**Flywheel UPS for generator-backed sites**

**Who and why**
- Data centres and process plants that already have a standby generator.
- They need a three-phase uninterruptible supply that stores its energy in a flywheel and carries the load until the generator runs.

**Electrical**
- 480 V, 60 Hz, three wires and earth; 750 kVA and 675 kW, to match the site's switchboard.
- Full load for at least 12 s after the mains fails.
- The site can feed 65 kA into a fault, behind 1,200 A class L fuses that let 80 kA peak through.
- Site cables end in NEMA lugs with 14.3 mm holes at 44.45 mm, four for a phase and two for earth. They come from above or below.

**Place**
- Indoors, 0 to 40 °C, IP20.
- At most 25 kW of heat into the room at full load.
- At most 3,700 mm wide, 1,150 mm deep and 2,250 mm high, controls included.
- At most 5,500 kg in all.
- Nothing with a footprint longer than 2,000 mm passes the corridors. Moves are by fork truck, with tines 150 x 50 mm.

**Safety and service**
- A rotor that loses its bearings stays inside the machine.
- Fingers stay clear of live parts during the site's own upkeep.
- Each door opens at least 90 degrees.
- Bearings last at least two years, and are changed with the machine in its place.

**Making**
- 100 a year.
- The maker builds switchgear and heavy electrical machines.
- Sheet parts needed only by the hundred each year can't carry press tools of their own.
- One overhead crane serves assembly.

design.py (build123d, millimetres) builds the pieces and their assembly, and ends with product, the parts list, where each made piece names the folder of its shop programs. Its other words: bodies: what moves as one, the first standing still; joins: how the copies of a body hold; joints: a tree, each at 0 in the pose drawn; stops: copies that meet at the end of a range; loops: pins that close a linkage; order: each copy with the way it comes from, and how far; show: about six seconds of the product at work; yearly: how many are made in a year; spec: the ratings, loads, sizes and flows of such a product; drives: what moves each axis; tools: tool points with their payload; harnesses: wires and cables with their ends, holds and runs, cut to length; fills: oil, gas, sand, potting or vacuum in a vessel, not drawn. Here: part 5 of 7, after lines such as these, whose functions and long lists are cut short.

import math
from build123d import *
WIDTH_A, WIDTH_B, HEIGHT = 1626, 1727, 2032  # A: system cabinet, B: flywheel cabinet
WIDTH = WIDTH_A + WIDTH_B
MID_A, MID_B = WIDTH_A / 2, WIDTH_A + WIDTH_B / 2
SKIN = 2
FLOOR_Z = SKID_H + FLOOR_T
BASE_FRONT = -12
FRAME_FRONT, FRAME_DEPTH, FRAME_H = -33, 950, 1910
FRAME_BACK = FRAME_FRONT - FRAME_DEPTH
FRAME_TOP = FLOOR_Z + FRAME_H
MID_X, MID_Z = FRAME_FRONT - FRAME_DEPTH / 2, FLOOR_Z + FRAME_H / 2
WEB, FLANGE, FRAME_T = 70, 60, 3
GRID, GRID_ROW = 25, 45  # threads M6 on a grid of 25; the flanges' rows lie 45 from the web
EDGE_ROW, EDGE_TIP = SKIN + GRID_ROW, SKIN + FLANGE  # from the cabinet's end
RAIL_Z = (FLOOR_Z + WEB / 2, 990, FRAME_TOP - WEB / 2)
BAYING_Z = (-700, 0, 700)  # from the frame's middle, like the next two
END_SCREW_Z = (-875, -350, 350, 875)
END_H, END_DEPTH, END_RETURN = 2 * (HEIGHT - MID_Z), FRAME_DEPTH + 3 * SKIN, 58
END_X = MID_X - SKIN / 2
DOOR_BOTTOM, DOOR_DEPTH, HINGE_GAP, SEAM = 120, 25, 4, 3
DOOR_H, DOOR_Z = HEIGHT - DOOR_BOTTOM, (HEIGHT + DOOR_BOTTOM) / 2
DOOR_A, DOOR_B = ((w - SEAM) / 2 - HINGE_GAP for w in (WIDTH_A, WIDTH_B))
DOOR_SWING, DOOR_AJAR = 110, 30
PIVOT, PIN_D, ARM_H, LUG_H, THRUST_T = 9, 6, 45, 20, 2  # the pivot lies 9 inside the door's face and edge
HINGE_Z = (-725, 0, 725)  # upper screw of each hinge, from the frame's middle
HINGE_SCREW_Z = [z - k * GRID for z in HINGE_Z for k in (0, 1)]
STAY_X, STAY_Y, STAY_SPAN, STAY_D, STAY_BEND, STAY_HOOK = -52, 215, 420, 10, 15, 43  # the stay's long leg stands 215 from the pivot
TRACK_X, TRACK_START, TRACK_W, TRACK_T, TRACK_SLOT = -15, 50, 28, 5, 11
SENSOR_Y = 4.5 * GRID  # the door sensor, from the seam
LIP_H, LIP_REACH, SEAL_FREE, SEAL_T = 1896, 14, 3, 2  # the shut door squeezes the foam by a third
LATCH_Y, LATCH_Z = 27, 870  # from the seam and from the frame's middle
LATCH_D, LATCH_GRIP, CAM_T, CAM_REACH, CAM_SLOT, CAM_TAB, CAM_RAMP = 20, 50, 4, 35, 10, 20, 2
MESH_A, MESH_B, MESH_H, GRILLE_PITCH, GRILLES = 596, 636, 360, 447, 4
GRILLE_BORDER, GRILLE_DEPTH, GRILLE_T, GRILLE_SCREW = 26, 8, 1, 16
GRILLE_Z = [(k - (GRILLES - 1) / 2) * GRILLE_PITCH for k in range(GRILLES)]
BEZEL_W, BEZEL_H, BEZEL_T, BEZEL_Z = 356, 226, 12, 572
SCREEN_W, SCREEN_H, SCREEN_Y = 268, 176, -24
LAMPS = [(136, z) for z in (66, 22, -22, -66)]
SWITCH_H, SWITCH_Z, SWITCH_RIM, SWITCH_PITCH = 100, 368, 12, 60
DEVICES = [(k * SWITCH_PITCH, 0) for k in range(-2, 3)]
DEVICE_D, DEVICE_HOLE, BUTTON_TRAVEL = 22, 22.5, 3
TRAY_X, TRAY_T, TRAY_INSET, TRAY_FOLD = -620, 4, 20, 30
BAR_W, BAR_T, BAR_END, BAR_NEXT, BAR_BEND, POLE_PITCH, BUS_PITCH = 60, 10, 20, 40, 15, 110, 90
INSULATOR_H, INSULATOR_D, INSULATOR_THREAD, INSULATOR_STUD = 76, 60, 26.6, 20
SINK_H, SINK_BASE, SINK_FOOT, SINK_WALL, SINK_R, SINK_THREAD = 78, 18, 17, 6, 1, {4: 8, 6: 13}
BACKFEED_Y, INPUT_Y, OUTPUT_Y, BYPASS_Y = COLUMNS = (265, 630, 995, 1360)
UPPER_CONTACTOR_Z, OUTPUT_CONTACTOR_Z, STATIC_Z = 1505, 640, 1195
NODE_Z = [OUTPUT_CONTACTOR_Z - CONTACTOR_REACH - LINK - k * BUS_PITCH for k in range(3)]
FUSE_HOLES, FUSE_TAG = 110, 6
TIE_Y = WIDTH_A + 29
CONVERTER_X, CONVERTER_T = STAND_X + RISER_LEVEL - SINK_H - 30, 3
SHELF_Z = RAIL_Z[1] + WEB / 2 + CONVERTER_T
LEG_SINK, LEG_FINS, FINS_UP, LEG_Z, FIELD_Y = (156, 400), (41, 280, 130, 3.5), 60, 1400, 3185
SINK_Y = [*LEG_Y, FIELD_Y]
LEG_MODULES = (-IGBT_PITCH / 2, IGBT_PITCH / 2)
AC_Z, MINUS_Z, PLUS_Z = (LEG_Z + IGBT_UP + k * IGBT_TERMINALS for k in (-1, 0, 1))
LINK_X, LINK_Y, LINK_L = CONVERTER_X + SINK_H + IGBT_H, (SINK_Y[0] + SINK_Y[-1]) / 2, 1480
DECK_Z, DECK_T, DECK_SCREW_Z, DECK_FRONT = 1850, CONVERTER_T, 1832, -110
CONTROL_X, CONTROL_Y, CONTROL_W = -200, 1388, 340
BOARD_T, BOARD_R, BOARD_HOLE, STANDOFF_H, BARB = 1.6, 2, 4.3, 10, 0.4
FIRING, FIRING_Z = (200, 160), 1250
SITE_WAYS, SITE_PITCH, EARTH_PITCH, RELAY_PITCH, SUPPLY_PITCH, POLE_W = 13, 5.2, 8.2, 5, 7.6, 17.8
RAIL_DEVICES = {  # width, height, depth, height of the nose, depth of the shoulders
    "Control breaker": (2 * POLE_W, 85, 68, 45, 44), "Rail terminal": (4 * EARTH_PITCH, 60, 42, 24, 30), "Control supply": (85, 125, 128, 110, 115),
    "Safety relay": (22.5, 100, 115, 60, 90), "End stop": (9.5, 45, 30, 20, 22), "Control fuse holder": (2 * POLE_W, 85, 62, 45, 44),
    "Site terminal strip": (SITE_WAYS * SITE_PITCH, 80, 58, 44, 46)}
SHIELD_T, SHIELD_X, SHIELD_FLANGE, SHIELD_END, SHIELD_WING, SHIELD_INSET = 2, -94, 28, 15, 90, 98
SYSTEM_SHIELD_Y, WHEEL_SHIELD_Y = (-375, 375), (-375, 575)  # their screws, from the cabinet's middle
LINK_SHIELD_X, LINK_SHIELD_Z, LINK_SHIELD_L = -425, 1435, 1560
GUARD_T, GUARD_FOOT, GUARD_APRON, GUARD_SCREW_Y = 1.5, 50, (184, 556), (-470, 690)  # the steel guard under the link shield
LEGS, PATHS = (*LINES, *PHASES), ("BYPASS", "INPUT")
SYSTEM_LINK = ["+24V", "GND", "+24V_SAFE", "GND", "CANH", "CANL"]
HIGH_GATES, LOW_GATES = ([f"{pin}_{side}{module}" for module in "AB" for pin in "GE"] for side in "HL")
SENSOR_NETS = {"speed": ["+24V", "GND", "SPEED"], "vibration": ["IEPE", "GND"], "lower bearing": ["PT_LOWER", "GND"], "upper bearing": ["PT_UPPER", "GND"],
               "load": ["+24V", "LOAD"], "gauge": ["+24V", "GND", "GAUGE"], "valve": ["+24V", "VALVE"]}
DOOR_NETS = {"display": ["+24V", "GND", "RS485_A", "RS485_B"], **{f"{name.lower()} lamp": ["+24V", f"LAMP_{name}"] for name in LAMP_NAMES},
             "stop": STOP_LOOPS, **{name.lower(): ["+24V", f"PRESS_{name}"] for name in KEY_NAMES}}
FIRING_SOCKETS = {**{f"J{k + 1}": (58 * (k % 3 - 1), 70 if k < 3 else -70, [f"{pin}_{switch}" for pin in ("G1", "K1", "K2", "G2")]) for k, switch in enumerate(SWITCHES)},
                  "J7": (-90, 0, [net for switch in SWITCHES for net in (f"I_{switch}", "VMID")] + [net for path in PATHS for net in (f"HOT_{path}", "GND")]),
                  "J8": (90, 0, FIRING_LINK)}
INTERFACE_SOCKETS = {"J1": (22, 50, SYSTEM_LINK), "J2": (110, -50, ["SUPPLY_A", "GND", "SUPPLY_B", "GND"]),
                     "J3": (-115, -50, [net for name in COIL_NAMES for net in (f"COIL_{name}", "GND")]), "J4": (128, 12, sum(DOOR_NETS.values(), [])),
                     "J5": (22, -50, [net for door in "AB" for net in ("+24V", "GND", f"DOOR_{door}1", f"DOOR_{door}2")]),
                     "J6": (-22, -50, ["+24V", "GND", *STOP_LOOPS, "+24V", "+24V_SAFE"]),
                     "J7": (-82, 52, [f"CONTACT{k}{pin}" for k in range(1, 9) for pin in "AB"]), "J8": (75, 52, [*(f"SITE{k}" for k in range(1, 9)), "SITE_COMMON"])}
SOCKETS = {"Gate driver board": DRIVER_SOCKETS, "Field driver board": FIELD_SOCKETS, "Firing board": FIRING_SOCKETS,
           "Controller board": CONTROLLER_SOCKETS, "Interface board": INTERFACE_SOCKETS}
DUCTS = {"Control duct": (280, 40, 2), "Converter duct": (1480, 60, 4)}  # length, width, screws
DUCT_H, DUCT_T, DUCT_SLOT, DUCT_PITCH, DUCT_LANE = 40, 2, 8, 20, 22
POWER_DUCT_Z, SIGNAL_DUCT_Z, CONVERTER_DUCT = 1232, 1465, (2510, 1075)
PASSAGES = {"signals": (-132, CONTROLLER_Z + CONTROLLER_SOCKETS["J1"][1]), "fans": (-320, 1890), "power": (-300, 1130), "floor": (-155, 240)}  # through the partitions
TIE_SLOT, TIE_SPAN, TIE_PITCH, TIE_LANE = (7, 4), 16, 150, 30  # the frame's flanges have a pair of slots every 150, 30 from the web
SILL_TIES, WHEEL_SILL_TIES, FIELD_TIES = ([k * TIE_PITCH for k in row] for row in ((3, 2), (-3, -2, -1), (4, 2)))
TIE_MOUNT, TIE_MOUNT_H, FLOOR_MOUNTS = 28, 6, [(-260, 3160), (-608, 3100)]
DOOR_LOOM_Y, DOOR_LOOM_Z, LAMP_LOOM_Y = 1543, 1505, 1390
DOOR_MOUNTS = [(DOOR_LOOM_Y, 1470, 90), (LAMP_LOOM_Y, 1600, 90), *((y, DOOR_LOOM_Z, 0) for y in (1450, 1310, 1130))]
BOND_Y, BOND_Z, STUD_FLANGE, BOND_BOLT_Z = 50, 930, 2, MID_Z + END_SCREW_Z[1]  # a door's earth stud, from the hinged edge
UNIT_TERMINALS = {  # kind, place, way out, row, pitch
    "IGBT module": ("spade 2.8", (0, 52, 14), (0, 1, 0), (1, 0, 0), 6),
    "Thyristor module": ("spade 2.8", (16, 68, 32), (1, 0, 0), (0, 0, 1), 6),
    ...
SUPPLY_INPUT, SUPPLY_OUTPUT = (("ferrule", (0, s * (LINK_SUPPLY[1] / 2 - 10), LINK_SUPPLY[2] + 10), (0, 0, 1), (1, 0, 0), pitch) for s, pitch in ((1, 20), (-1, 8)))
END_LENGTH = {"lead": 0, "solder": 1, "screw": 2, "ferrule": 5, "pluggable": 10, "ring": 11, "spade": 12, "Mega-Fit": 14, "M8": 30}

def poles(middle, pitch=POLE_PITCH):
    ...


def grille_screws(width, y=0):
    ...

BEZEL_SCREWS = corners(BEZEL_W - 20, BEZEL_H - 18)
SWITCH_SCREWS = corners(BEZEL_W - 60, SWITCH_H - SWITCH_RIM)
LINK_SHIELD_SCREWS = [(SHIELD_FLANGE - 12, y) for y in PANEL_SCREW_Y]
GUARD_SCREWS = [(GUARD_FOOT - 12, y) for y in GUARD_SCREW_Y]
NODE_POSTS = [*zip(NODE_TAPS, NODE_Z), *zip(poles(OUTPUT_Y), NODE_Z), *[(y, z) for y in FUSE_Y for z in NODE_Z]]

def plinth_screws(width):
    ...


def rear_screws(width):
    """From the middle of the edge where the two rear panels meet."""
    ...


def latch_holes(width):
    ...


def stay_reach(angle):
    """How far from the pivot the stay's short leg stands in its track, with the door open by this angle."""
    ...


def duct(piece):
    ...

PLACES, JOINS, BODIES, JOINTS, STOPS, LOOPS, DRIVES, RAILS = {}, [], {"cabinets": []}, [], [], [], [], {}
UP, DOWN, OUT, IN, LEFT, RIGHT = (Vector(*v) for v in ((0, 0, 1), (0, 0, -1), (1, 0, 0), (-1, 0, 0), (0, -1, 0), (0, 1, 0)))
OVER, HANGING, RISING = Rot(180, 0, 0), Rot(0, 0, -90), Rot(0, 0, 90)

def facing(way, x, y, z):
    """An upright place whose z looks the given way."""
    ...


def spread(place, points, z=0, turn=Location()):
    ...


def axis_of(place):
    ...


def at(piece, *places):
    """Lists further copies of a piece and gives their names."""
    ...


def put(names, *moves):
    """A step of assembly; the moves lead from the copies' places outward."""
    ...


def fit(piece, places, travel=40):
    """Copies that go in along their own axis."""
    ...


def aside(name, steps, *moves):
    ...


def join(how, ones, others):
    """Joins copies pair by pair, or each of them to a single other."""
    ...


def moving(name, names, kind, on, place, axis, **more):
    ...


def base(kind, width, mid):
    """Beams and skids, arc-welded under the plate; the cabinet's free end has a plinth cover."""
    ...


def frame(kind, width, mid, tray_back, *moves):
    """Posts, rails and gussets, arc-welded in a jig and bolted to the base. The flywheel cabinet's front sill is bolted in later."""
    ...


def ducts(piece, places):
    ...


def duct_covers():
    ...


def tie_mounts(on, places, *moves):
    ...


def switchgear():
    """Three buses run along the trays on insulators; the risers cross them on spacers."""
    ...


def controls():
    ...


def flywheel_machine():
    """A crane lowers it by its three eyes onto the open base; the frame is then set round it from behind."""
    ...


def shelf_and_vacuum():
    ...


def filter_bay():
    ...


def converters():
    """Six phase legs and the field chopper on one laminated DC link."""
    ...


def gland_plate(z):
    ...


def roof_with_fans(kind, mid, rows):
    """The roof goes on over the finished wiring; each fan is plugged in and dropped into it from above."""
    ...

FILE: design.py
def baying():
    """The frames are bolted together, and tie bars and fuses link the two cabinets: at the works for wiring and test, and again on site.
    For shipping, the flywheel cabinet's looms stay in it and part at their plugs."""
    face, bus_front = facing(OUT, TRAY_X, 0, 0), INSULATOR_H + BAR_T
    ties, steps = [(TIE_Y, z) for z in NODE_Z], []
    for side in (OUT, IN):
        x = MID_X + side.X * (FRAME_DEPTH - WEB) / 2
        for piece, way in (("Bolt M8x25", LEFT), ("Nut M8", RIGHT)):
            steps.append(put(at(piece, *[facing(way, x, WIDTH_A + way.Y * (SKIN + FRAME_T), MID_Z + z) for z in BAYING_Z]), way * 90, side * 100))
    return [*steps, put(at("Tie bar", *spread(face, ties, INSULATOR_H)), OUT * 20, LEFT * 170, OUT * 600),
            put(at("Bolt M12x30", *spread(face * Pos(BAR_NEXT, 0), ties, bus_front)), OUT * 32, LEFT * BAR_NEXT, OUT * 380, RIGHT * 60, OUT * 200),
            put(at("Bolt M12x30", *spread(face, ties, bus_front)), OUT * 410, RIGHT * 60, OUT * 200),
            fit("Grommet", [facing(LEFT, x, WIDTH_A, z) for x, z in PASSAGES.values()], 30),
            fit("Inverter fuse", spread(face, [(BYPASS_Y, z) for z in NODE_Z], bus_front), 600),
            fit("Bolt M12x40", spread(face, NODE_POSTS[6:], bus_front + FUSE_TAG), 50)]


def shields():
    steps, row = [], FRAME_FRONT - GRID_ROW
    for piece, mid, screws, level in (("Bus shield", MID_A, SYSTEM_SHIELD_Y, 0), ("Terminal shield", MID_A, SYSTEM_SHIELD_Y, 1), ("Flywheel shield", MID_B, WHEEL_SHIELD_Y, 0)):
        low, high, points = RAIL_Z[level] + WEB / 2, RAIL_Z[level + 1] - WEB / 2, [(row, mid + y) for y in screws]
        steps += [fit(piece, [facing(OUT, SHIELD_X, mid, low)], 180),
                  fit("Shield screw", spread(Location(), points, low + SHIELD_T)), fit("Shield screw", spread(Location(), points, high - SHIELD_T, OVER))]
    foot, top = ((LINK_SHIELD_X, MID_B, z) for z in (SHELF_Z, DECK_Z - DECK_T / 2))
    return [*steps, put(at("Converter guard", facing(OUT, *foot)), UP * 410, OUT * 480), put(at("Panel screw", *spread(Pos(foot), GUARD_SCREWS, GUARD_T)), UP * 340, OUT * 480),
            put(at("Link shield", facing(OUT, *top)), OUT * 480), fit("Shield screw", spread(Pos(top), LINK_SHIELD_SCREWS, -SHIELD_T, OVER))]


def panels():
    steps = []
    for kind, width, mid in (("System", WIDTH_A, MID_A), ("Flywheel", WIDTH_B, MID_B)):
        halves = [facing(IN, FRAME_BACK - SKIN, mid, MID_Z) * Rot(0, 0, turn) for turn in (0, 180)]
        end, y = (LEFT, 0) if kind == "System" else (RIGHT, WIDTH)
        screws = [p for half in halves for p in spread(half, rear_screws(width))]
        steps += [fit(f"{kind} rear panel", [half * Pos(0, FRAME_H / 4) for half in halves]),
                  put(at("End panel", Plane((END_X, y, MID_Z), OUT, end).location), end * 100),
                  fit("Panel screw", [p * Pos(0, 0, SKIN * (abs(p.position.Y - y) < END_RETURN)) for p in screws]),
                  fit("Panel screw", [facing(OUT, FRAME_FRONT + SKIN, y - end.Y * EDGE_ROW, MID_Z + z) for z in END_SCREW_Z])]
    return steps


def grilles(size, mesh, face):
    places = spread(face, [(0, z) for z in GRILLE_Z])
    return [fit(f"{size} air filter", places), fit(f"{size} grille frame", [p * Pos(0, 0, GRILLE_DEPTH) for p in places]),
            fit("Button screw M4", [p for place in places for p in spread(place, grille_screws(mesh), GRILLE_DEPTH)])]


def operator_panel(face, body):
    """Display with status lamps; emergency power off, on line, bypass and reset buttons; key switch."""
    bezel, plate = face * Pos(0, BEZEL_Z), face * Pos(0, SWITCH_Z)
    steps = [fit("Touch display", [bezel * Pos(SCREEN_Y, 0)], 60), fit("Display bezel", [bezel]), fit("Pan screw M4x8", spread(bezel, BEZEL_SCREWS, -SKIN, OVER), 60),
             fit("Status lamp", spread(bezel, LAMPS, BEZEL_T)), fit("Switch plate", [plate]), fit("Switch frame", [plate * Pos(0, 0, SKIN)]),
             fit("Pan screw M4x10", spread(plate, SWITCH_SCREWS, -SKIN, OVER), 60)]
    *buttons, lock = spread(plate, DEVICES, SKIN)
    for name, place in zip(("stop button", "on line button", "bypass button", "reset button"), buttons):
        piece = "Stop button" if name == "stop button" else "Push button"
        unit = at(f"{piece} body", place) + at(f"{piece} cap", place)
        moving(name, unit[1:], "slide", body, place, IN, range=[0, BUTTON_TRAVEL], holds_by=unit)  # only the stop button latches; the others spring back
        steps.append(put(unit, OUT * 60))
    unit = at("Key switch body", lock) + at("Key switch plug", lock)
    moving("key switch", unit[1:], "hinge", body, lock, IN, range=[0, 90], holds_by=unit)
    return [*steps, put(unit, OUT * 60), fit("Device nut", spread(plate, DEVICES, 0, OVER), 60),
            tie_mounts("Control door-1", [facing(IN, -SKIN, y, z) * Rot(0, 0, turn) for y, z, turn in DOOR_MOUNTS], IN * 40)]

def latch(body, level, s, y):
    """A quarter-turn latch, and its cam, which reaches into the rail's slot; s is 1 above and -1 below."""
    place = facing(OUT, 0, y, MID_Z + s * LATCH_Z) * Rot(0, 0, 90 - s * 90)
    unit, tail = at("Latch housing", place * Rot(0, 0, 45 - s * 45)) + at("Latch spindle", place), place * Pos(0, 0, -LATCH_GRIP - CAM_T)
    cam, screw = at("Latch cam", tail), at("Bolt M6x12", tail * OVER)
    moving(f"{body} {level} latch", unit[1:] + cam + screw, "hinge", body, place, IN * s, range=[0, 90], holds_by=unit)
    STOPS.extend({"joint": JOINTS[-1]["name"], "at": end, "between": [cam[0], unit[0]]} for end in (0, 90))
    way_out = DOWN * (80 * s), LEFT * 300, OUT * 120  # by the left doorway
    ring = at("Latch nut", place * Pos(0, 0, -SKIN) * OVER)
    return [put(unit, OUT * 80), put(ring, IN * (LATCH_GRIP + CAM_T), *way_out), put(cam, IN * 4.5, *way_out), put(screw, IN * 12, *way_out)]


def door_stay(body, pivot_y, hand, track):
    leg, hook = Vector(STAY_X, pivot_y + hand * STAY_Y, FLOOR_Z), Vector(TRACK_X, pivot_y + hand * stay_reach(0), FLOOR_Z)
    place = Plane(leg, hook - leg, UP).location
    stay = at("Door stay", place)
    moving(f"{body} stay", stay, "hinge", "cabinets", place, UP, lifts_off=True)
    LOOPS.append({"between": [body, f"{body} stay"], "type": "slot", "at": list(hook + UP * (WEB - TRACK_T / 2)), "axis": list(UP), "along": list(RIGHT)})
    STOPS.append({"joint": body, "at": DOOR_SWING, "between": track + stay})
    return stay


def door(piece, edge, width, hand, after):
    """A door on three lift-off hinges at the cabinet's edge, hung while its stay is held up; hand is 1 for a left door and -1 for a right one."""
    body, pivot = piece.lower(), Pos(-PIVOT, edge + hand * (HINGE_GAP + PIVOT), MID_Z)
    face = facing(OUT, 0, edge + hand * (HINGE_GAP + width / 2), DOOR_Z)
    knuckles = [pivot * Pos(0, 0, z - GRID / 2 + ARM_H / 2) for z in HINGE_Z]
    arms = at("Hinge arm", *[Plane(k.position - UP * (ARM_H / 2), RIGHT * hand, DOWN * hand).location for k in knuckles])
    pins = at("Hinge pin", *knuckles)
    leaf, lugs = at(piece, face), at("Hinge lug", *[k * Pos(0, 0, THRUST_T) for k in knuckles])
    join("press", pins, arms)
    bond = facing(IN, -SKIN, edge + hand * BOND_Y, BOND_Z)
    stud = at("Earth stud", bond)
    track = at("Stay track", Plane((0, pivot.position.Y, FLOOR_Z + WEB - TRACK_T * (hand > 0)), RIGHT * hand, UP * hand).location)
    join("weld", lugs + stud + track, leaf)
    hinges = [put(at("Bolt M6x12", facing(OUT, FRAME_FRONT - WEB + FRAME_T, edge + hand * EDGE_ROW, BOND_BOLT_Z)), OUT * 20, RIGHT * (60 * hand), OUT * 120),
              put(arms, OUT * 60), put(pins, UP * 30, OUT * 60),
              fit("Panel screw", [facing(OUT, FRAME_FRONT + 4, edge + hand * EDGE_ROW, MID_Z + z) for z in HINGE_SCREW_Z], 60)]
    bench, hung, filters = [put(leaf), put(lugs + stud + track, IN * 40), fit("Nut M6", [bond * Pos(0, 0, STUD_FLANGE)])], [], []
    if hand > 0:
        lip = at("Door lip", face * Pos(width / 2, 0))
        strip = at("Door strip", face * Pos(width / 2 + LIP_REACH / 2 + 1, 0, -DOOR_DEPTH - SEAL_T))
        join("weld", lip, leaf)  # spot welds
        join("glue", strip, lip)
        bench += [put(lip, IN * 40), put(strip, OUT * 40)]
    else:
        for level, s in (("upper", 1), ("lower", -1)):
            hung += latch(body, level, s, face.position.Y + latch_holes(width)[0][0])
    if piece == "Control door":
        bench += operator_panel(face, body)
    else:
        filters = grilles(*(("Narrow", MESH_A) if width == DOOR_A else ("Wide", MESH_B)), face)
    taken = {name for names in BODIES.values() for name in names}
    # A door lifts off when it is open, with stay and leads undone; of the two middle doors only one at a time opens fully
    moving(body, [name for step in bench + hung + filters for name in step["put"] if name not in taken], "hinge", "cabinets", pivot, DOWN * hand,
           range=[0, DOOR_SWING], lifts_off=True, holds_by="hand", after=after)
    stay = door_stay(body, pivot.position.Y, hand, track)
    group, hanging = aside(body, bench, UP * 22, *[LEFT * LIP_REACH] * (hand > 0), OUT * 120)
    return [*hinges, put(stay, UP * 130, OUT * 150), group, {**hanging, "aside": {stay[0]: list(UP * 55)}}, *hung], filters


def door_pair(kind, left, right, mid, width):
    """The right door shuts on the left one's lip and carries the latches; it is hung first."""
    reach, count = width + HINGE_GAP + SEAM / 2, len(PLACES.get("Door lip", [])) + 1
    sensor = Pos(FRAME_FRONT - GRID_ROW, mid + SENSOR_Y, FLOOR_Z + WEB)
    bumpers = at("Door bumper", *[facing(IN, FRAME_FRONT, mid - SEAM / 2, z + 15) for z in RAIL_Z[::2]])
    unlatched = {f"{right.lower()} {level} latch": 90 for level in ("upper", "lower")}
    join("glue", bumpers, [RAILS[kind]["sill"], RAILS[kind]["top"]])
    STOPS.append({"joint": left.lower(), "at": 0, "between": [f"Door lip-{count}", bumpers[0]]})
    STOPS.append({"joint": right.lower(), "at": 0, "between": [f"{right}-1", f"Door strip-{count}"]})
    doors, filters = zip(door(left, mid - reach, width, 1, {**unlatched, right.lower(): DOOR_AJAR}), door(right, mid + reach, width, -1, unlatched))
    return [put(bumpers, OUT * 60), put(at("Door interlock sensor", sensor), UP * 10, OUT * 120), fit("Panel screw", spread(sensor, [(0, -GRID / 2), (0, GRID / 2)], 4)),
            *sum(doors[::-1] + filters, [])]


def front_plinth_cover(kind, width, mid):
    face = facing(OUT, BASE_FRONT, mid, 0)
    return [fit(f"{kind} plinth cover", [face], 60), fit("Plinth screw", spread(face, plinth_screws(width), SKIN), 70)]


def build_order():
    system = [*base("System", WIDTH_A, MID_A), *gland_plate(FLOOR_Z), *frame("System", WIDTH_A, MID_A, TRAY_X - TRAY_T, UP * 100), *switchgear(), *controls()]
    flywheel = [*base("Flywheel", WIDTH_B, MID_B), *flywheel_machine(), *frame("Flywheel", WIDTH_B, MID_B, CONVERTER_X - CONVERTER_T, UP * 40, RIGHT * 40, IN * 1100),
                *filter_bay(), *converters(), *shelf_and_vacuum()]
    partitions = [put(at("Partition", facing(LEFT, MID_X, y, MID_Z)), RIGHT * 40) for y in (WIDTH_A, WIDTH_A + SKIN)]
    steps = [*system, *partitions, *aside("flywheel cabinet", flywheel, RIGHT * 200), *baying(), *duct_covers(),
             *roof_with_fans("System", MID_A, 1), *roof_with_fans("Flywheel", MID_B, 2), *shields(), *panels()]
    left, right = door_pair("System", "Switchgear door", "Control door", MID_A, DOOR_A), door_pair("Flywheel", "Converter door", "Flywheel door", MID_B, DOOR_B)
    return [*steps, *right, *left, *gland_plate(FRAME_TOP + SKIN), *front_plinth_cover("System", WIDTH_A, MID_A), *front_plinth_cover("Flywheel", WIDTH_B, MID_B)]


ORDER = build_order()


# Wiring

HARNESSES, BRIDGES = [], {}
BAYED = "Inverter fuse-1"  # what runs from one cabinet to the other is laid after this
CORE_COLOURS = ["white", "brown", "green", "yellow", "grey", "pink", "blue", "red", "black", "violet"]
POST_BACK, FRONT_LANE, REAR_LANE = FRAME_FRONT - WEB, FRAME_FRONT - TIE_LANE, FRAME_BACK + TIE_LANE
CONTROL_LANE, CONVERTER_LANE, END_LANE = WIDTH_A - SKIN - TIE_LANE, WIDTH_A + SKIN + TIE_LANE, WIDTH - SKIN - TIE_LANE
CONTROL_POST, CONVERTER_POST, END_POST = "Corner post-3", "Corner post-5", "Corner post-7"
DRIVERS = [*(f"Gate driver board-{k + 1}" for k in range(len(LEGS))), "Field driver board-1"]


def piece_of(copy):
    return copy.rpartition("-")[0]


def place_of(copy):
    return PLACES[piece_of(copy)][int(copy.rpartition("-")[2]) - 1]


def on_controls(u, z, level):
    return Vector(CONTROL_X + level, CONTROL_Y + u, z)


def on_switchgear(y, z, level):
    return Vector(TRAY_X + level, y, z)


def on_converters(y, z, level):
    return Vector(CONVERTER_X + level, y, z)


def plug_exit(piece, ref):
    """Where the wires leave a board's plug, from the middle of its pins, and which way."""
    if piece == "Field driver board" and ref in ("J4", "J5"):  # screw terminals
        return (14, 0, 15) if ref == "J4" else (9.6, 0, 10.2), (1, 0, 0)
    if (piece, ref) == ("Interface board", "J2"):  # pluggable terminals 5.08
        return (0, 0, 20.2), (0, 0, 1)
    if (piece, ref) == ("Field driver board", "J2") or piece == "Firing board" and ref not in ("J7", "J8"):  # pluggable terminals 7.62
        return (0, 0, 25.2), (0, 0, 1)
    edge = math.copysign(1, SOCKETS[piece][ref][1])  # Micro-Fit, angled on the drivers
    return ((0, 18.4 * edge, 4.2), (0, edge, 0)) if "driver" in piece else ((0, 0, 16.4), (0, 0, 1))


def rounded(points, radius):
    """The points of a way with its corners rounded, and its length."""
    sides = [b - a for a, b in zip(points, points[1:])]
    rooms = [side.length / (1 if k in (0, len(sides) - 1) else 2) for k, side in enumerate(sides)]
    guides, length = [], sum(side.length for side in sides)
    for k, corner in enumerate(points[1:-1]):
        a, b = sides[k].normalized(), sides[k + 1].normalized()
        half = math.radians(a.get_angle(b)) / 2
        if half > 0.01:
            cut = min(radius * math.tan(half), *rooms[k:k + 2])
            r = cut / math.tan(half)
            guides += [corner - a * cut, corner + (b - a).normalized() * (r / math.cos(half) - r), corner + b * cut]
            length -= 2 * (cut - r * half)
    return [p for p, q in zip(guides, points[:1] + guides) if (p - q).length > 1 and (p - points[-1]).length > 1], length


def listed(vector):
    return [round(v, 2) for v in vector]


class Way:
    """A line through corner points; its stations are ends, forks and ties at their distances along it."""

    def __init__(self, points, bend, style):
        self.points, self.bend, self.style, self.stations, self.marks = points, bend, style, {}, [0]
        for a, b in zip(points, points[1:]):
            self.marks.append(self.marks[-1] + (b - a).length)

    def at(self, distance):
        k = max(0, sum(mark < distance - 0.01 for mark in self.marks[:-1]) - 1)
        along = (self.points[k + 1] - self.points[k]).normalized()
        return self.points[k] + along * (distance - self.marks[k]), along

    def nearest(self, point):
        """How far the point is from the way, and how far along it."""
        feet = []
        for a, b, mark in zip(self.points, self.points[1:], self.marks):
            along = (b - a).normalized()
            step = min(max((point - a).dot(along), 0), (b - a).length)
            feet.append((round((a + along * step - point).length, 1), mark + step))
        return min(feet)


class Harness:
    """A tree of ways. The first runs from end to end; the others fork off where their first point is nearest."""

    def __init__(self, name, after, bend, **style):
        self.name, self.after, self.bend, self.style = name, after, bend, style
        self.ends, self.holds, self.mouths, self.nets, self.slack = {}, {}, {}, {}, {}
        self.ways, self.wires, self.cables, self.ducts = [], [], [], set()
        HARNESSES.append(self)

    def end(self, name, place, mouth, out, nets, **words):
        self.ends[name], self.nets[name] = words, list(nets)
        self.mouths[name] = (place * Pos(mouth)).position, (place * Pos(out)).position - place.position
        return name

    def plug(self, board, ref):
        piece = piece_of(board)
        (x, y, nets), (offset, out) = SOCKETS[piece][ref], plug_exit(piece, ref)
        return self.end(f"{board} {ref}", place_of(board), Vector(x, y, BOARD_T) + offset, out, nets, board=board, ref=ref, keyed="label")

    def terminal(self, copy, nets, terminals=None, side=""):
        by, point, out, row, pitch = terminals or UNIT_TERMINALS[piece_of(copy)]
        place = place_of(copy) * Pos(point)
        turned_out, turned_row = (listed((place * Pos(way)).position - place.position) for way in (out, row))
        name = self.end(copy + side, place, Vector(out) * END_LENGTH[by.split()[0]], out, nets, on=copy, by=by, at=listed(place.position), row=turned_row, pitch=pitch)
        self.ends[name]["out"] = turned_out
        return name

    def rail_terminal(self, copy, way, nets, pitch, tier=1):
        """The upper (1) or lower (-1) terminals of a device on a rail."""
        _, height, _, _, shoulder = RAIL_DEVICES[piece_of(copy)]
        terminals = "ferrule", (0, way * height / 2, shoulder - 15 * tier), (0, way, 0), (1, 0, 0), pitch
        return self.terminal(copy, nets, terminals, f" {'upper' if way > 0 else 'lower'} {tier}")

    def ring(self, piece, near, out, net):
        number, place = min(enumerate(PLACES[piece], 1), key=lambda copy: (copy[1].position - near).length)
        name = self.end(f"{piece}-{number}", Pos(place.position), out * END_LENGTH["ring"], out, [net], on=f"{piece}-{number}",
                        by="ring " + ("M16" if piece == "Housing screw" else piece.split()[1].split("x")[0]), at=listed(place.position), row=listed(axis_of(place)))
        self.ends[name]["out"] = listed(out)
        return name

    def couple(self, other, point, way, nets):
        """A latched plug pair; this harness comes to it along way, and the other goes on. Gives the name of both ends."""
        name, by = f"{other.name} plug", f"Mega-Fit 2x{math.ceil(len(nets) / 2)}"
        for loom, mate, out in ((self, other, -way), (other, self, way)):
            loom.end(name, Pos(point), out * END_LENGTH["Mega-Fit"], out, nets, by=by, at=listed(point), row=list(UP), mates=f"{mate.name}.{name}")
            loom.ends[name]["out"] = listed(out)
        return name

    def slot(self, duct, end, aside=0, reach=6, lane=DUCT_LANE):
        """Two points, from the middle of a duct out through the slot that is nearest to an end."""
        place, width = place_of(duct), DUCTS[piece_of(duct)][1]
        x, y, z = (place.inverse() * Pos(self.mouths[end][0])).position
        x = ((x + aside) // DUCT_PITCH + 0.5) * DUCT_PITCH
        self.ducts.add(duct)
        return [(place * Pos(x, 0, lane)).position, (place * Pos(x, math.copysign(width / 2 + reach, y), min(z, DUCT_H - 11))).position]

    def hold(self, way, distance, **words):
        """Forks and ties that lie close together are one."""
        name = next((name for mark, name in way.stations.items() if abs(mark - distance) < 15 and name in self.holds), f"h{len(self.holds) + 1}")
        if name not in self.holds:
            point, along = way.at(distance)
            way.stations[distance], self.holds[name] = name, {"at": listed(point), "along": listed(along)}
        self.holds[name] |= words
        return name

    def nearest(self, point):
        way = min(self.ways, key=lambda way: way.nearest(Vector(point))[0])
        return way, way.nearest(Vector(point))[1]

    def lay(self, first, *rest, bend=None, onward=False, **style):
        """A branch bends off from the side of the trunk's start, or with onward from the side of its end."""
        bend, last, points = bend or self.bend, rest[-1], [Vector(p) for p in rest[:-1]]

        def lead_out(end, neighbours):
            mouth, out = self.mouths[end]
            return [mouth] if neighbours and (neighbours[0] - mouth).get_angle(out) < 20 else [mouth, mouth + out * bend]

        if isinstance(first, str):
            points = lead_out(first, points) + points
        else:
            trunk, distance = self.nearest(first)
            first = self.hold(trunk, distance + (bend if onward else -bend))
            points = [Vector(self.holds[first]["at"]), trunk.at(distance)[0], *points]
        points += lead_out(last, points[::-1])[::-1]
        way = Way(points[:1] + [b for a, b in zip(points, points[1:]) if (b - a).length > 0.5], bend, self.style | style)
        way.stations = {0: first, way.marks[-1]: last}
        self.ways.append(way)

    def tie(self, copy, *points):
        for point in points:
            hold = self.holds[self.hold(*self.nearest(point), tie=copy)]
            a, b = ((place_of(copy).inverse() * Pos(Vector(hold["at"]) + Vector(hold["along"]) * k)).position for k in (0, 1))
            BRIDGES.setdefault(piece_of(copy), []).append(Pos(round(a.X), round(a.Y)) * Rot(0, 0, 90 * (abs(b.Y - a.Y) > abs(b.X - a.X))))

    def wire(self, one, other, size, amps, nets=None, first=1):
        """Joins the other end's pins to those of the same nets at the one end, from its pin first on."""
        for pin, net in enumerate(self.nets[other], 1):
            if net in (nets or self.nets[one]):
                colour = " green-yellow" if net == "PE" else f" {size[1]}"
                self.wires.append([net, f"{one}.{self.nets[one].index(net, first - 1) + 1}", f"{other}.{pin}", size[0] + colour, amps * (net != "PE")])

    def cable(self, one, other, amps, first=1, kind="0.14 screened cable"):
        """A cable, pin for pin."""
        pairs = list(zip(self.nets[one][first - 1:], self.nets[other]))
        cores = [[a if a == b else f"{a}>{b}", str(first + k), str(k + 1), CORE_COLOURS[k % 10], amps if k < 2 else 0.02] for k, (a, b) in enumerate(pairs)]
        self.cables.append({"kind": f"{len(cores)}x{kind}", "from": one, "to": other, "cores": cores})

    def words(self):
        def inside(duct, point):
            (length, width, _), (x, y, z) = DUCTS[piece_of(duct)], (place_of(duct).inverse() * Pos(point)).position
            return abs(x) < length / 2 + 30 and abs(y) < width / 2 and 0 < z < DUCT_H

        runs = []
        for way in self.ways:
            marks = sorted(way.stations)
            for a, b in zip(marks, marks[1:]):
                points = [way.at(a)[0], *(p for p, mark in zip(way.points, way.marks) if a + 0.5 < mark < b - 0.5), way.at(b)[0]]
                guides, length = rounded(points, way.bend)
                slack = self.slack.get(way.stations[a], 0)  # of a run that moves
                style, length = way.style | ({"dressed": False} if slack else {}), length + slack
                ducts = {"in": duct for duct in self.ducts if all(inside(duct, p) for p in points)}
                runs.append({"via": [way.stations[a], math.ceil(length * 1.01) if guides else round(length, 1), *map(listed, guides), way.stations[b]], **(ducts or style)})
        return {"name": self.name, "after": self.after, "ends": self.ends, "holds": self.holds, "runs": runs, "wires": self.wires, "cables": self.cables}


def gate_leads():
    """From each driver up between its two modules, and round to the tabs at their upper ends."""
    level, top = SINK_H + 14, MINUS_Z + 85
    for k, (board, y) in enumerate(zip(DRIVERS, SINK_Y)):
        loom = Harness(f"Gate leads {k + 1}", "Converter duct-1", 10, dressed=True, cover="twisted")
        high, low = loom.plug(board, "J2"), loom.plug(board, "J3")
        tabs = [loom.terminal(f"IGBT module-{2 * k + j + 1}", HIGH_GATES[2 * j:2 * j + 2] + LOW_GATES[2 * j:2 * j + 2]) for j in (0, 1)]
        foot = on_converters(y, MINUS_Z - 62, level)
        loom.lay(low, foot, on_converters(y, top, level), on_converters(y + LEG_MODULES[1], top, level), tabs[1])
        loom.lay(on_converters(y, top, level), on_converters(y + LEG_MODULES[0], top, level), tabs[0])
        loom.lay(foot, *[foot + OUT * 33] * (y == FIELD_Y), high, onward=True)
        for plug in (high, low):
            for module in tabs:
                loom.wire(plug, module, ("AWG22 PTFE 1000 V", "white" if plug == high else "blue"), 0.3)


def static_switch_leads():
    """Gate leads and the sensors' leads run along the tray above the heat sinks, in two looms."""
    columns, tray = [y for c in (BACKFEED_Y, INPUT_Y) for y in poles(c)], "Upper switchgear tray-1"
    upper, lower, drop, level = STATIC_Z + 155, FIRING_Z - 105, OUTPUT_Y - 170, 9
    loom = Harness("Thyristor gates", "Earth bar-1", 14, dressed=True)
    tabs = [loom.terminal(f"Thyristor module-{k + 1}", FIRING_SOCKETS[f"J{k + 1}"][2]) for k in range(6)]
    plugs = [loom.plug("Firing board-1", f"J{k + 1}") for k in range(6)]
    risers = [[on_switchgear(y + POLE_PITCH / 2, z, h) for z, h in ((upper, 6), (upper, 60), (STATIC_Z + 125, SINK_H + 32), (STATIC_Z + 68, SINK_H + 32))] for y in columns]
    heads = [[on_switchgear(OUTPUT_Y + FIRING_SOCKETS[f"J{k + 1}"][0], upper if k < 3 else lower, h) for h in (level, 54)] for k in range(6)]
    loom.lay(tabs[0], *risers[0][::-1], *heads[2], plugs[2])
    loom.lay(on_switchgear(drop, upper, level), on_switchgear(drop, upper - 30, 22), on_switchgear(drop, FIRING_Z, level), on_switchgear(drop, lower, level), *heads[5], plugs[5])
    for k in range(6):
        if k > 0:
            loom.lay(*risers[k], tabs[k], onward=True)
        if k % 3 < 2:
            loom.lay(*heads[k], plugs[k])
        loom.wire(plugs[k], tabs[k], ("AWG20 600 V", "yellow"), 0.3)
    loom.tie(tray, *(on_switchgear(y, upper, level) for y in (BACKFEED_Y, 490, INPUT_Y, 890)), on_switchgear(drop, STATIC_Z, level), on_switchgear(890, lower, level))

    lane, drop, level = STATIC_Z + 124, OUTPUT_Y - 135, 6
    loom = Harness("Switch currents", "Earth bar-1", 12, dressed=True)
    plug = loom.plug("Firing board-1", "J7")
    for k, y in enumerate(columns):
        case = loom.terminal(f"Current transformer-{k + 1}", loom.nets[plug][2 * k:2 * k + 2])
        start = [] if k else [plug, on_switchgear(drop, FIRING_Z, 40), on_switchgear(drop, FIRING_Z + 30, level), on_switchgear(drop, lane, level)]
        loom.lay(*start, on_switchgear(y, lane, level), case)
        loom.wire(plug, case, ("AWG20 600 V", "grey"), 0.9, first=2 * k + 1)
    for k, path in enumerate(PATHS):
        thermostat = loom.terminal(f"Sink thermostat-{k + 1}", [f"HOT_{path}", "GND"])
        mouth, gap = loom.mouths[thermostat][0], columns[3 * k] + POLE_PITCH / 2
        loom.lay(on_switchgear(gap, lane, level), (mouth.X, gap, lane), (mouth.X, gap, mouth.Z + 45), mouth + UP * 15, thermostat)
        loom.wire(plug, thermostat, ("AWG20 600 V", "white"), 0.01, first=2 * (len(columns) + k) + 1)
    loom.tie(tray, *(on_switchgear(y, lane, level) for y in (210, 440, 590, 790)))


def board_links():
    loom = Harness("Firing link", BAYED, 45)
    controller, firing, edge = loom.plug("Controller board-1", "J10"), loom.plug("Firing board-1", "J8"), 14 - CONTROL_W / 2
    loom.lay(controller, on_controls(edge, 1620, 73), on_controls(edge, 1540, 4.5), on_controls(edge, 1340, 4.5), on_controls(edge - 55, 1280, 4.5),
             on_controls(edge - 100, FIRING_Z, -80), on_switchgear(OUTPUT_Y + FIRING_SOCKETS["J8"][0], FIRING_Z, 150), firing)
    loom.tie("Control tray-1", *(on_controls(edge, z, 0) for z in (1500, 1390)))
    loom.cable(controller, firing, 0.8)

    loom = Harness("System link", BAYED, 18, dressed=True, cover="twisted")
    controller, interface = loom.plug("Controller board-1", "J11"), loom.plug("Interface board-1", "J1")
    loom.lay(controller, interface)
    loom.wires += [[net, f"{controller}.{pin}", f"{interface}.{pin}", "AWG20 blue", 1.5 * (pin < 5)] for pin, net in enumerate(SYSTEM_LINK, 1)]


def converter_signals():
    """Screened cables from the controller, down a post and along the duct, to the drivers, the current transducers and the flywheel's sensors, and the link supply's 24 V.
    The loom stays in the flywheel cabinet; its ten plugs pass the grommet to the controller, which is next to it."""
    loom, duct, (x, z) = Harness("Converter signals", BAYED, 30), "Converter duct-1", PASSAGES["signals"]
    *plugs, currents, sensors = (loom.plug("Controller board-1", f"J{k}") for k in range(1, 10))
    units = {name: loom.terminal(copy, SENSOR_NETS[name]) for name, copy in zip(SENSOR_NETS, (
        "Speed sensor-1", "Accelerometer-1", "Temperature probe-1", "Temperature probe-2", "Bearing load sensor-1", "Vacuum gauge-1", "Vacuum valve-1"))}
    post, side, upright = POST_BACK - 15.5, CONVERTER_LANE + 54, CONVERTER_X - CONVERTER_T + 2.5
    probe, (u, v), floor = loom.mouths[units["lower bearing"]][0], FLOOR_MOUNTS[1], FLOOR_Z + TIE_MOUNT_H + 2.5
    feed = loom.plug("Controller board-1", "J12")
    loom.lay(feed, (x, loom.mouths[feed][0].Y, z), (x, CONVERTER_LANE + 10, z), (post, CONVERTER_LANE, z - 90), (post, CONVERTER_LANE, SHELF_Z + 130),
             (post - 90, side, SHELF_Z + 14), (LINK_X + 40, side, SHELF_Z + 14), on_converters(side, CONVERTER_DUCT[1], DUCT_LANE), on_converters(END_LANE, CONVERTER_DUCT[1], DUCT_LANE),
             (upright, END_LANE, SHELF_Z - 60), (upright, END_LANE, probe.Z - 35), (u, v + 150, probe.Z - 35), (u, v + 70, floor), (u, v - 100, floor),
             (probe.X, probe.Y, floor), units["lower bearing"], cover="ties")
    loom.tie("Upright-4", *((upright, END_LANE, MID_Z - k * TIE_PITCH) for k in range(1, 6)))
    loom.tie("Tie mount-2", (u, v, floor))
    loom.tie(CONVERTER_POST, *((post, CONVERTER_LANE, MID_Z + k * TIE_PITCH) for k in (4, 3, 2, 1)))
    loom.tie("Shelf-1", *((u, side, SHELF_Z) for u in (-260, -400)))
    for k, (plug, board) in enumerate(zip(plugs, DRIVERS)):
        driver = loom.plug(board, "J1")
        loom.lay((x, loom.mouths[plug][0].Y, z), plug, bend=30 if k < len(LEGS) else 38, onward=True)
        loom.lay(*loom.slot(duct, driver, 25 if k < len(LEGS) else 80, 40), driver, bend=35)
        loom.cable(plug, driver, 0.3)
    for plug, u in ((currents, 150), (sensors, 175)):
        loom.lay((x, CONTROL_Y + u, z), plug, onward=True)
    for k in range(len(LEGS)):
        case = loom.terminal(f"Current transducer-{k + 1}", loom.nets[currents][3 * k:3 * k + 3])
        lane, _ = loom.slot(duct, case)
        loom.lay(lane, (lane.X, lane.Y, loom.mouths[case][0].Z), case)
        loom.cable(currents, case, 0.02, 3 * k + 1)
    supply = loom.terminal("Link supply-1", loom.nets[feed], SUPPLY_OUTPUT)
    (lane, wall), mouth = loom.slot(duct, supply), loom.mouths[supply][0]
    loom.lay(lane, wall + UP * 35, (mouth.X, mouth.Y, wall.Z + 35), supply)
    loom.cable(feed, supply, 3, kind="0.75 cable")
    first = 1
    for name, unit in units.items():
        mouth = loom.mouths[unit][0]
        if name == "load":
            loom.lay((mouth.X, mouth.Y, floor), unit)
        elif name != "lower bearing":
            lane, wall = loom.slot(duct, unit, {"speed": 40, "gauge": -100}.get(name, 0))
            loom.lay(lane, (wall.X, wall.Y, mouth.Z if name in ("gauge", "valve") else wall.Z - 10), unit)
        loom.cable(sensors, unit, 0.42 if name == "valve" else 0.05, first)
        first += len(SENSOR_NETS[name])


def control_wiring():
    """24 V: the supplies, the safety relay, the contactors' control inputs and the door sensors."""
    loom, duct, blue = Harness("Control wiring", BAYED, 18, dressed=True), "Control duct-2", ("0.75 mm2", "blue")
    supply, coils, doors, safety = (loom.plug("Interface board-1", ref) for ref in ("J2", "J3", "J5", "J6"))
    contactors = [loom.terminal(f"Contactor-{k + 1}", loom.nets[coils][2 * k:2 * k + 2]) for k in range(4)]
    side, lane, upper, lower, level = CONTROL_LANE - CONTROL_Y, BYPASS_Y + 190, UPPER_CONTACTOR_Z + 163, OUTPUT_CONTACTOR_Z + 160, 5
    feet = [loom.mouths[contactor][0].Y for contactor in contactors]
    loom.lay(coils, *loom.slot(duct, coils)[::-1], on_controls(side - 25, SIGNAL_DUCT_Z, DUCT_LANE), on_switchgear(CONTROL_LANE - 20, SIGNAL_DUCT_Z, 300),
             on_switchgear(lane, SIGNAL_DUCT_Z, level), on_switchgear(lane, upper, level), on_switchgear(feet[0], upper, level), contactors[0], cover="braid")
    for k in (1, 2):
        loom.lay(on_switchgear(feet[k], upper, level), contactors[k])
    loom.lay(on_switchgear(lane, SIGNAL_DUCT_Z, level), on_switchgear(lane, lower, 3), on_switchgear(feet[3] + 100, lower, 3), on_switchgear(feet[3] + 70, lower, 24),
             on_switchgear(feet[3], lower, 24), contactors[3], cover="braid")
    loom.tie("Upper switchgear tray-1", *(on_switchgear(lane, z, 0) for z in (1370, 1150)), *(on_switchgear(y, upper, 0) for y in (560, 710, 960, 1120, 1460)))
    loom.tie("Lower switchgear tray-1", on_switchgear(lane, 880, 0), on_switchgear(1300, lower, 0))
    for k, contactor in enumerate(contactors):
        loom.wire(coils, contactor, blue, 0.02, first=2 * k + 1)

    sources = [loom.rail_terminal(f"Control supply-{k + 1}", 1, loom.nets[supply][2 * k:2 * k + 2], SUPPLY_PITCH) for k in (0, 1)]
    tiers = [loom.rail_terminal("Safety relay-1", 1, loom.nets[safety][4 * k:4 * k + 4], RELAY_PITCH, k + 1) for k in (0, 1)]
    for end in (supply, safety, *sources, *tiers):
        loom.lay(*loom.slot(duct, end, 10 * (end == tiers[0])), end)
    for k in (0, 1):
        loom.wire(supply, sources[k], ("2.5 mm2", "blue"), 4, first=2 * k + 1)
        loom.wire(safety, tiers[k], blue, 2.5 * k + 0.1, first=4 * k + 1)

    sensors = [loom.terminal(f"Door interlock sensor-{k + 1}", loom.nets[doors][4 * k:4 * k + 4]) for k in (0, 1)]
    (x, z), post, sill = PASSAGES["floor"], POST_BACK - 4.5, FLOOR_Z + WEB - FRAME_T - 3

    def along_sill(sensor, way):
        mouth = loom.mouths[sensor][0]
        return [(post, WIDTH_A + way * 110, sill + 25), (post, WIDTH_A + way * 160, sill), (FRONT_LANE, WIDTH_A + way * 230, sill), (FRONT_LANE, mouth.Y - way * 170, sill),
                (post - 20, mouth.Y - way * 60, sill), (post - 20, mouth.Y, mouth.Z), sensor]

    loom.lay(*loom.slot(duct, doors), doors, bend=20, onward=True, dressed=False)
    loom.lay(on_controls(side - 25, SIGNAL_DUCT_Z, DUCT_LANE), (post, CONTROL_LANE, SIGNAL_DUCT_Z - 120), (post, CONTROL_LANE, sill + 25), *along_sill(sensors[0], -1), bend=25, dressed=False)
    loom.lay((post, CONTROL_LANE, z + 110), (x + 12, WIDTH_A - 45, z), (x + 12, WIDTH_A + 50, z), *along_sill(sensors[1], 1), bend=25, dressed=False)
    loom.tie(CONTROL_POST, *((post, CONTROL_LANE, MID_Z + k * TIE_PITCH) for k in (1, -1, -2, -3, -4)))
    loom.tie(RAILS["System"]["sill"], *((FRONT_LANE, MID_A + y, sill) for y in SILL_TIES))
    loom.tie(RAILS["Flywheel"]["sill"], *((FRONT_LANE, MID_B + y, sill) for y in WHEEL_SILL_TIES))
    for k, sensor in enumerate(sensors):
        loom.cable(doors, sensor, 0.05, 4 * k + 1, "0.14 cable")


def site_links():
    """Eight contacts and eight inputs, from the interface board to the terminals that are wired on site."""
    loom, duct, low = Harness("Site links", BAYED, 14, dressed=True), "Control duct-2", 9
    plugs = [loom.plug("Interface board-1", ref) for ref in ("J7", "J8")]
    nets = [net for plug in plugs for net in loom.nets[plug]]
    decks = [loom.rail_terminal("Site terminal strip-1", 1, nets[k::2], SITE_PITCH, k + 1) for k in (0, 1)]

    def over_board(plug):
        lane, wall = loom.slot(duct, plug, lane=low)
        bow = loom.mouths[plug][0] + OUT * 28
        return lane, wall, (bow.X - 12, wall.Y, wall.Z + 45), bow, plug

    loom.lay(*over_board(plugs[1])[::-1], *loom.slot(duct, decks[1], -10, lane=low), decks[1])
    loom.lay(*over_board(plugs[0]))
    loom.lay(*loom.slot(duct, decks[0], lane=low), decks[0])
    for plug in plugs:
        for deck in decks:
            loom.wire(plug, deck, ("AWG22", "orange"), 0.5 if plug == plugs[0] else 0.01)


def door_loom():
    """It rises beside the hinges from the post to the door, and takes the swing as twist and bow."""
    loom, y, x = Harness("Door loom", "@control door", 10, dressed=True), CONTROL_LANE - TIE_SPAN - 3, -SKIN - TIE_MOUNT_H - 5
    plug, inner, outer, first = loom.plug("Interface board-1", "J4"), POST_BACK + FRAME_T + 6, FRAME_FRONT + 6, 1
    units = ["Touch display-1", *(f"Status lamp-{k}" for k in (1, 2, 3, 4)), "Stop button body-1", *(f"Push button body-{k}" for k in (1, 2, 3)), "Key switch body-1"]
    for copy, nets in zip(units, DOOR_NETS.values()):
        loom.wire(plug, loom.terminal(copy, nets), ("AWG22 flex", "blue"), 0.5 if first == 1 else 0.02, first=first)
        first += len(nets)

    def behind(end):
        mouth = loom.mouths[end][0]
        return [(x, mouth.Y, DOOR_LOOM_Z), (mouth.X - 12, mouth.Y, DOOR_LOOM_Z), (mouth.X - 12, mouth.Y, mouth.Z), end]

    mouth, turn = loom.mouths[plug][0], MID_Z + TIE_PITCH - 40
    loom.lay(plug, (inner + 10, mouth.Y, mouth.Z), (inner, y, mouth.Z - 70), (inner, y, turn), (inner + 10, y - 40, turn - 50), (outer, y - 40, turn - 50), (outer, y, turn),
             (outer, y, turn + 60), (x, DOOR_LOOM_Y, DOOR_LOOM_Z - 55), (x, DOOR_LOOM_Y, DOOR_LOOM_Z), *behind(units[5]), bend=22, cover="spiral")
    loom.tie(CONTROL_POST, (inner, y, MID_Z + 2 * TIE_PITCH), (inner, y, MID_Z + TIE_PITCH), (outer, y, MID_Z + TIE_PITCH))
    loom.slack[list(loom.holds)[-1]] = 30
    loom.lay((x, loom.mouths[units[0]][0].Y, DOOR_LOOM_Z), units[0])
    for lamp in units[1:5]:
        mouth = loom.mouths[lamp][0]
        loom.lay(*[(x, LAMP_LOOM_Y, DOOR_LOOM_Z)] * (lamp == units[1]), (x + 2, LAMP_LOOM_Y, mouth.Z), lamp)
    for end in units[6:]:
        loom.lay(*behind(end))
    for k, (v, z, _) in enumerate(DOOR_MOUNTS):
        loom.tie(f"Tie mount-{k + 1 + len(FLOOR_MOUNTS)}", (x, v, z))
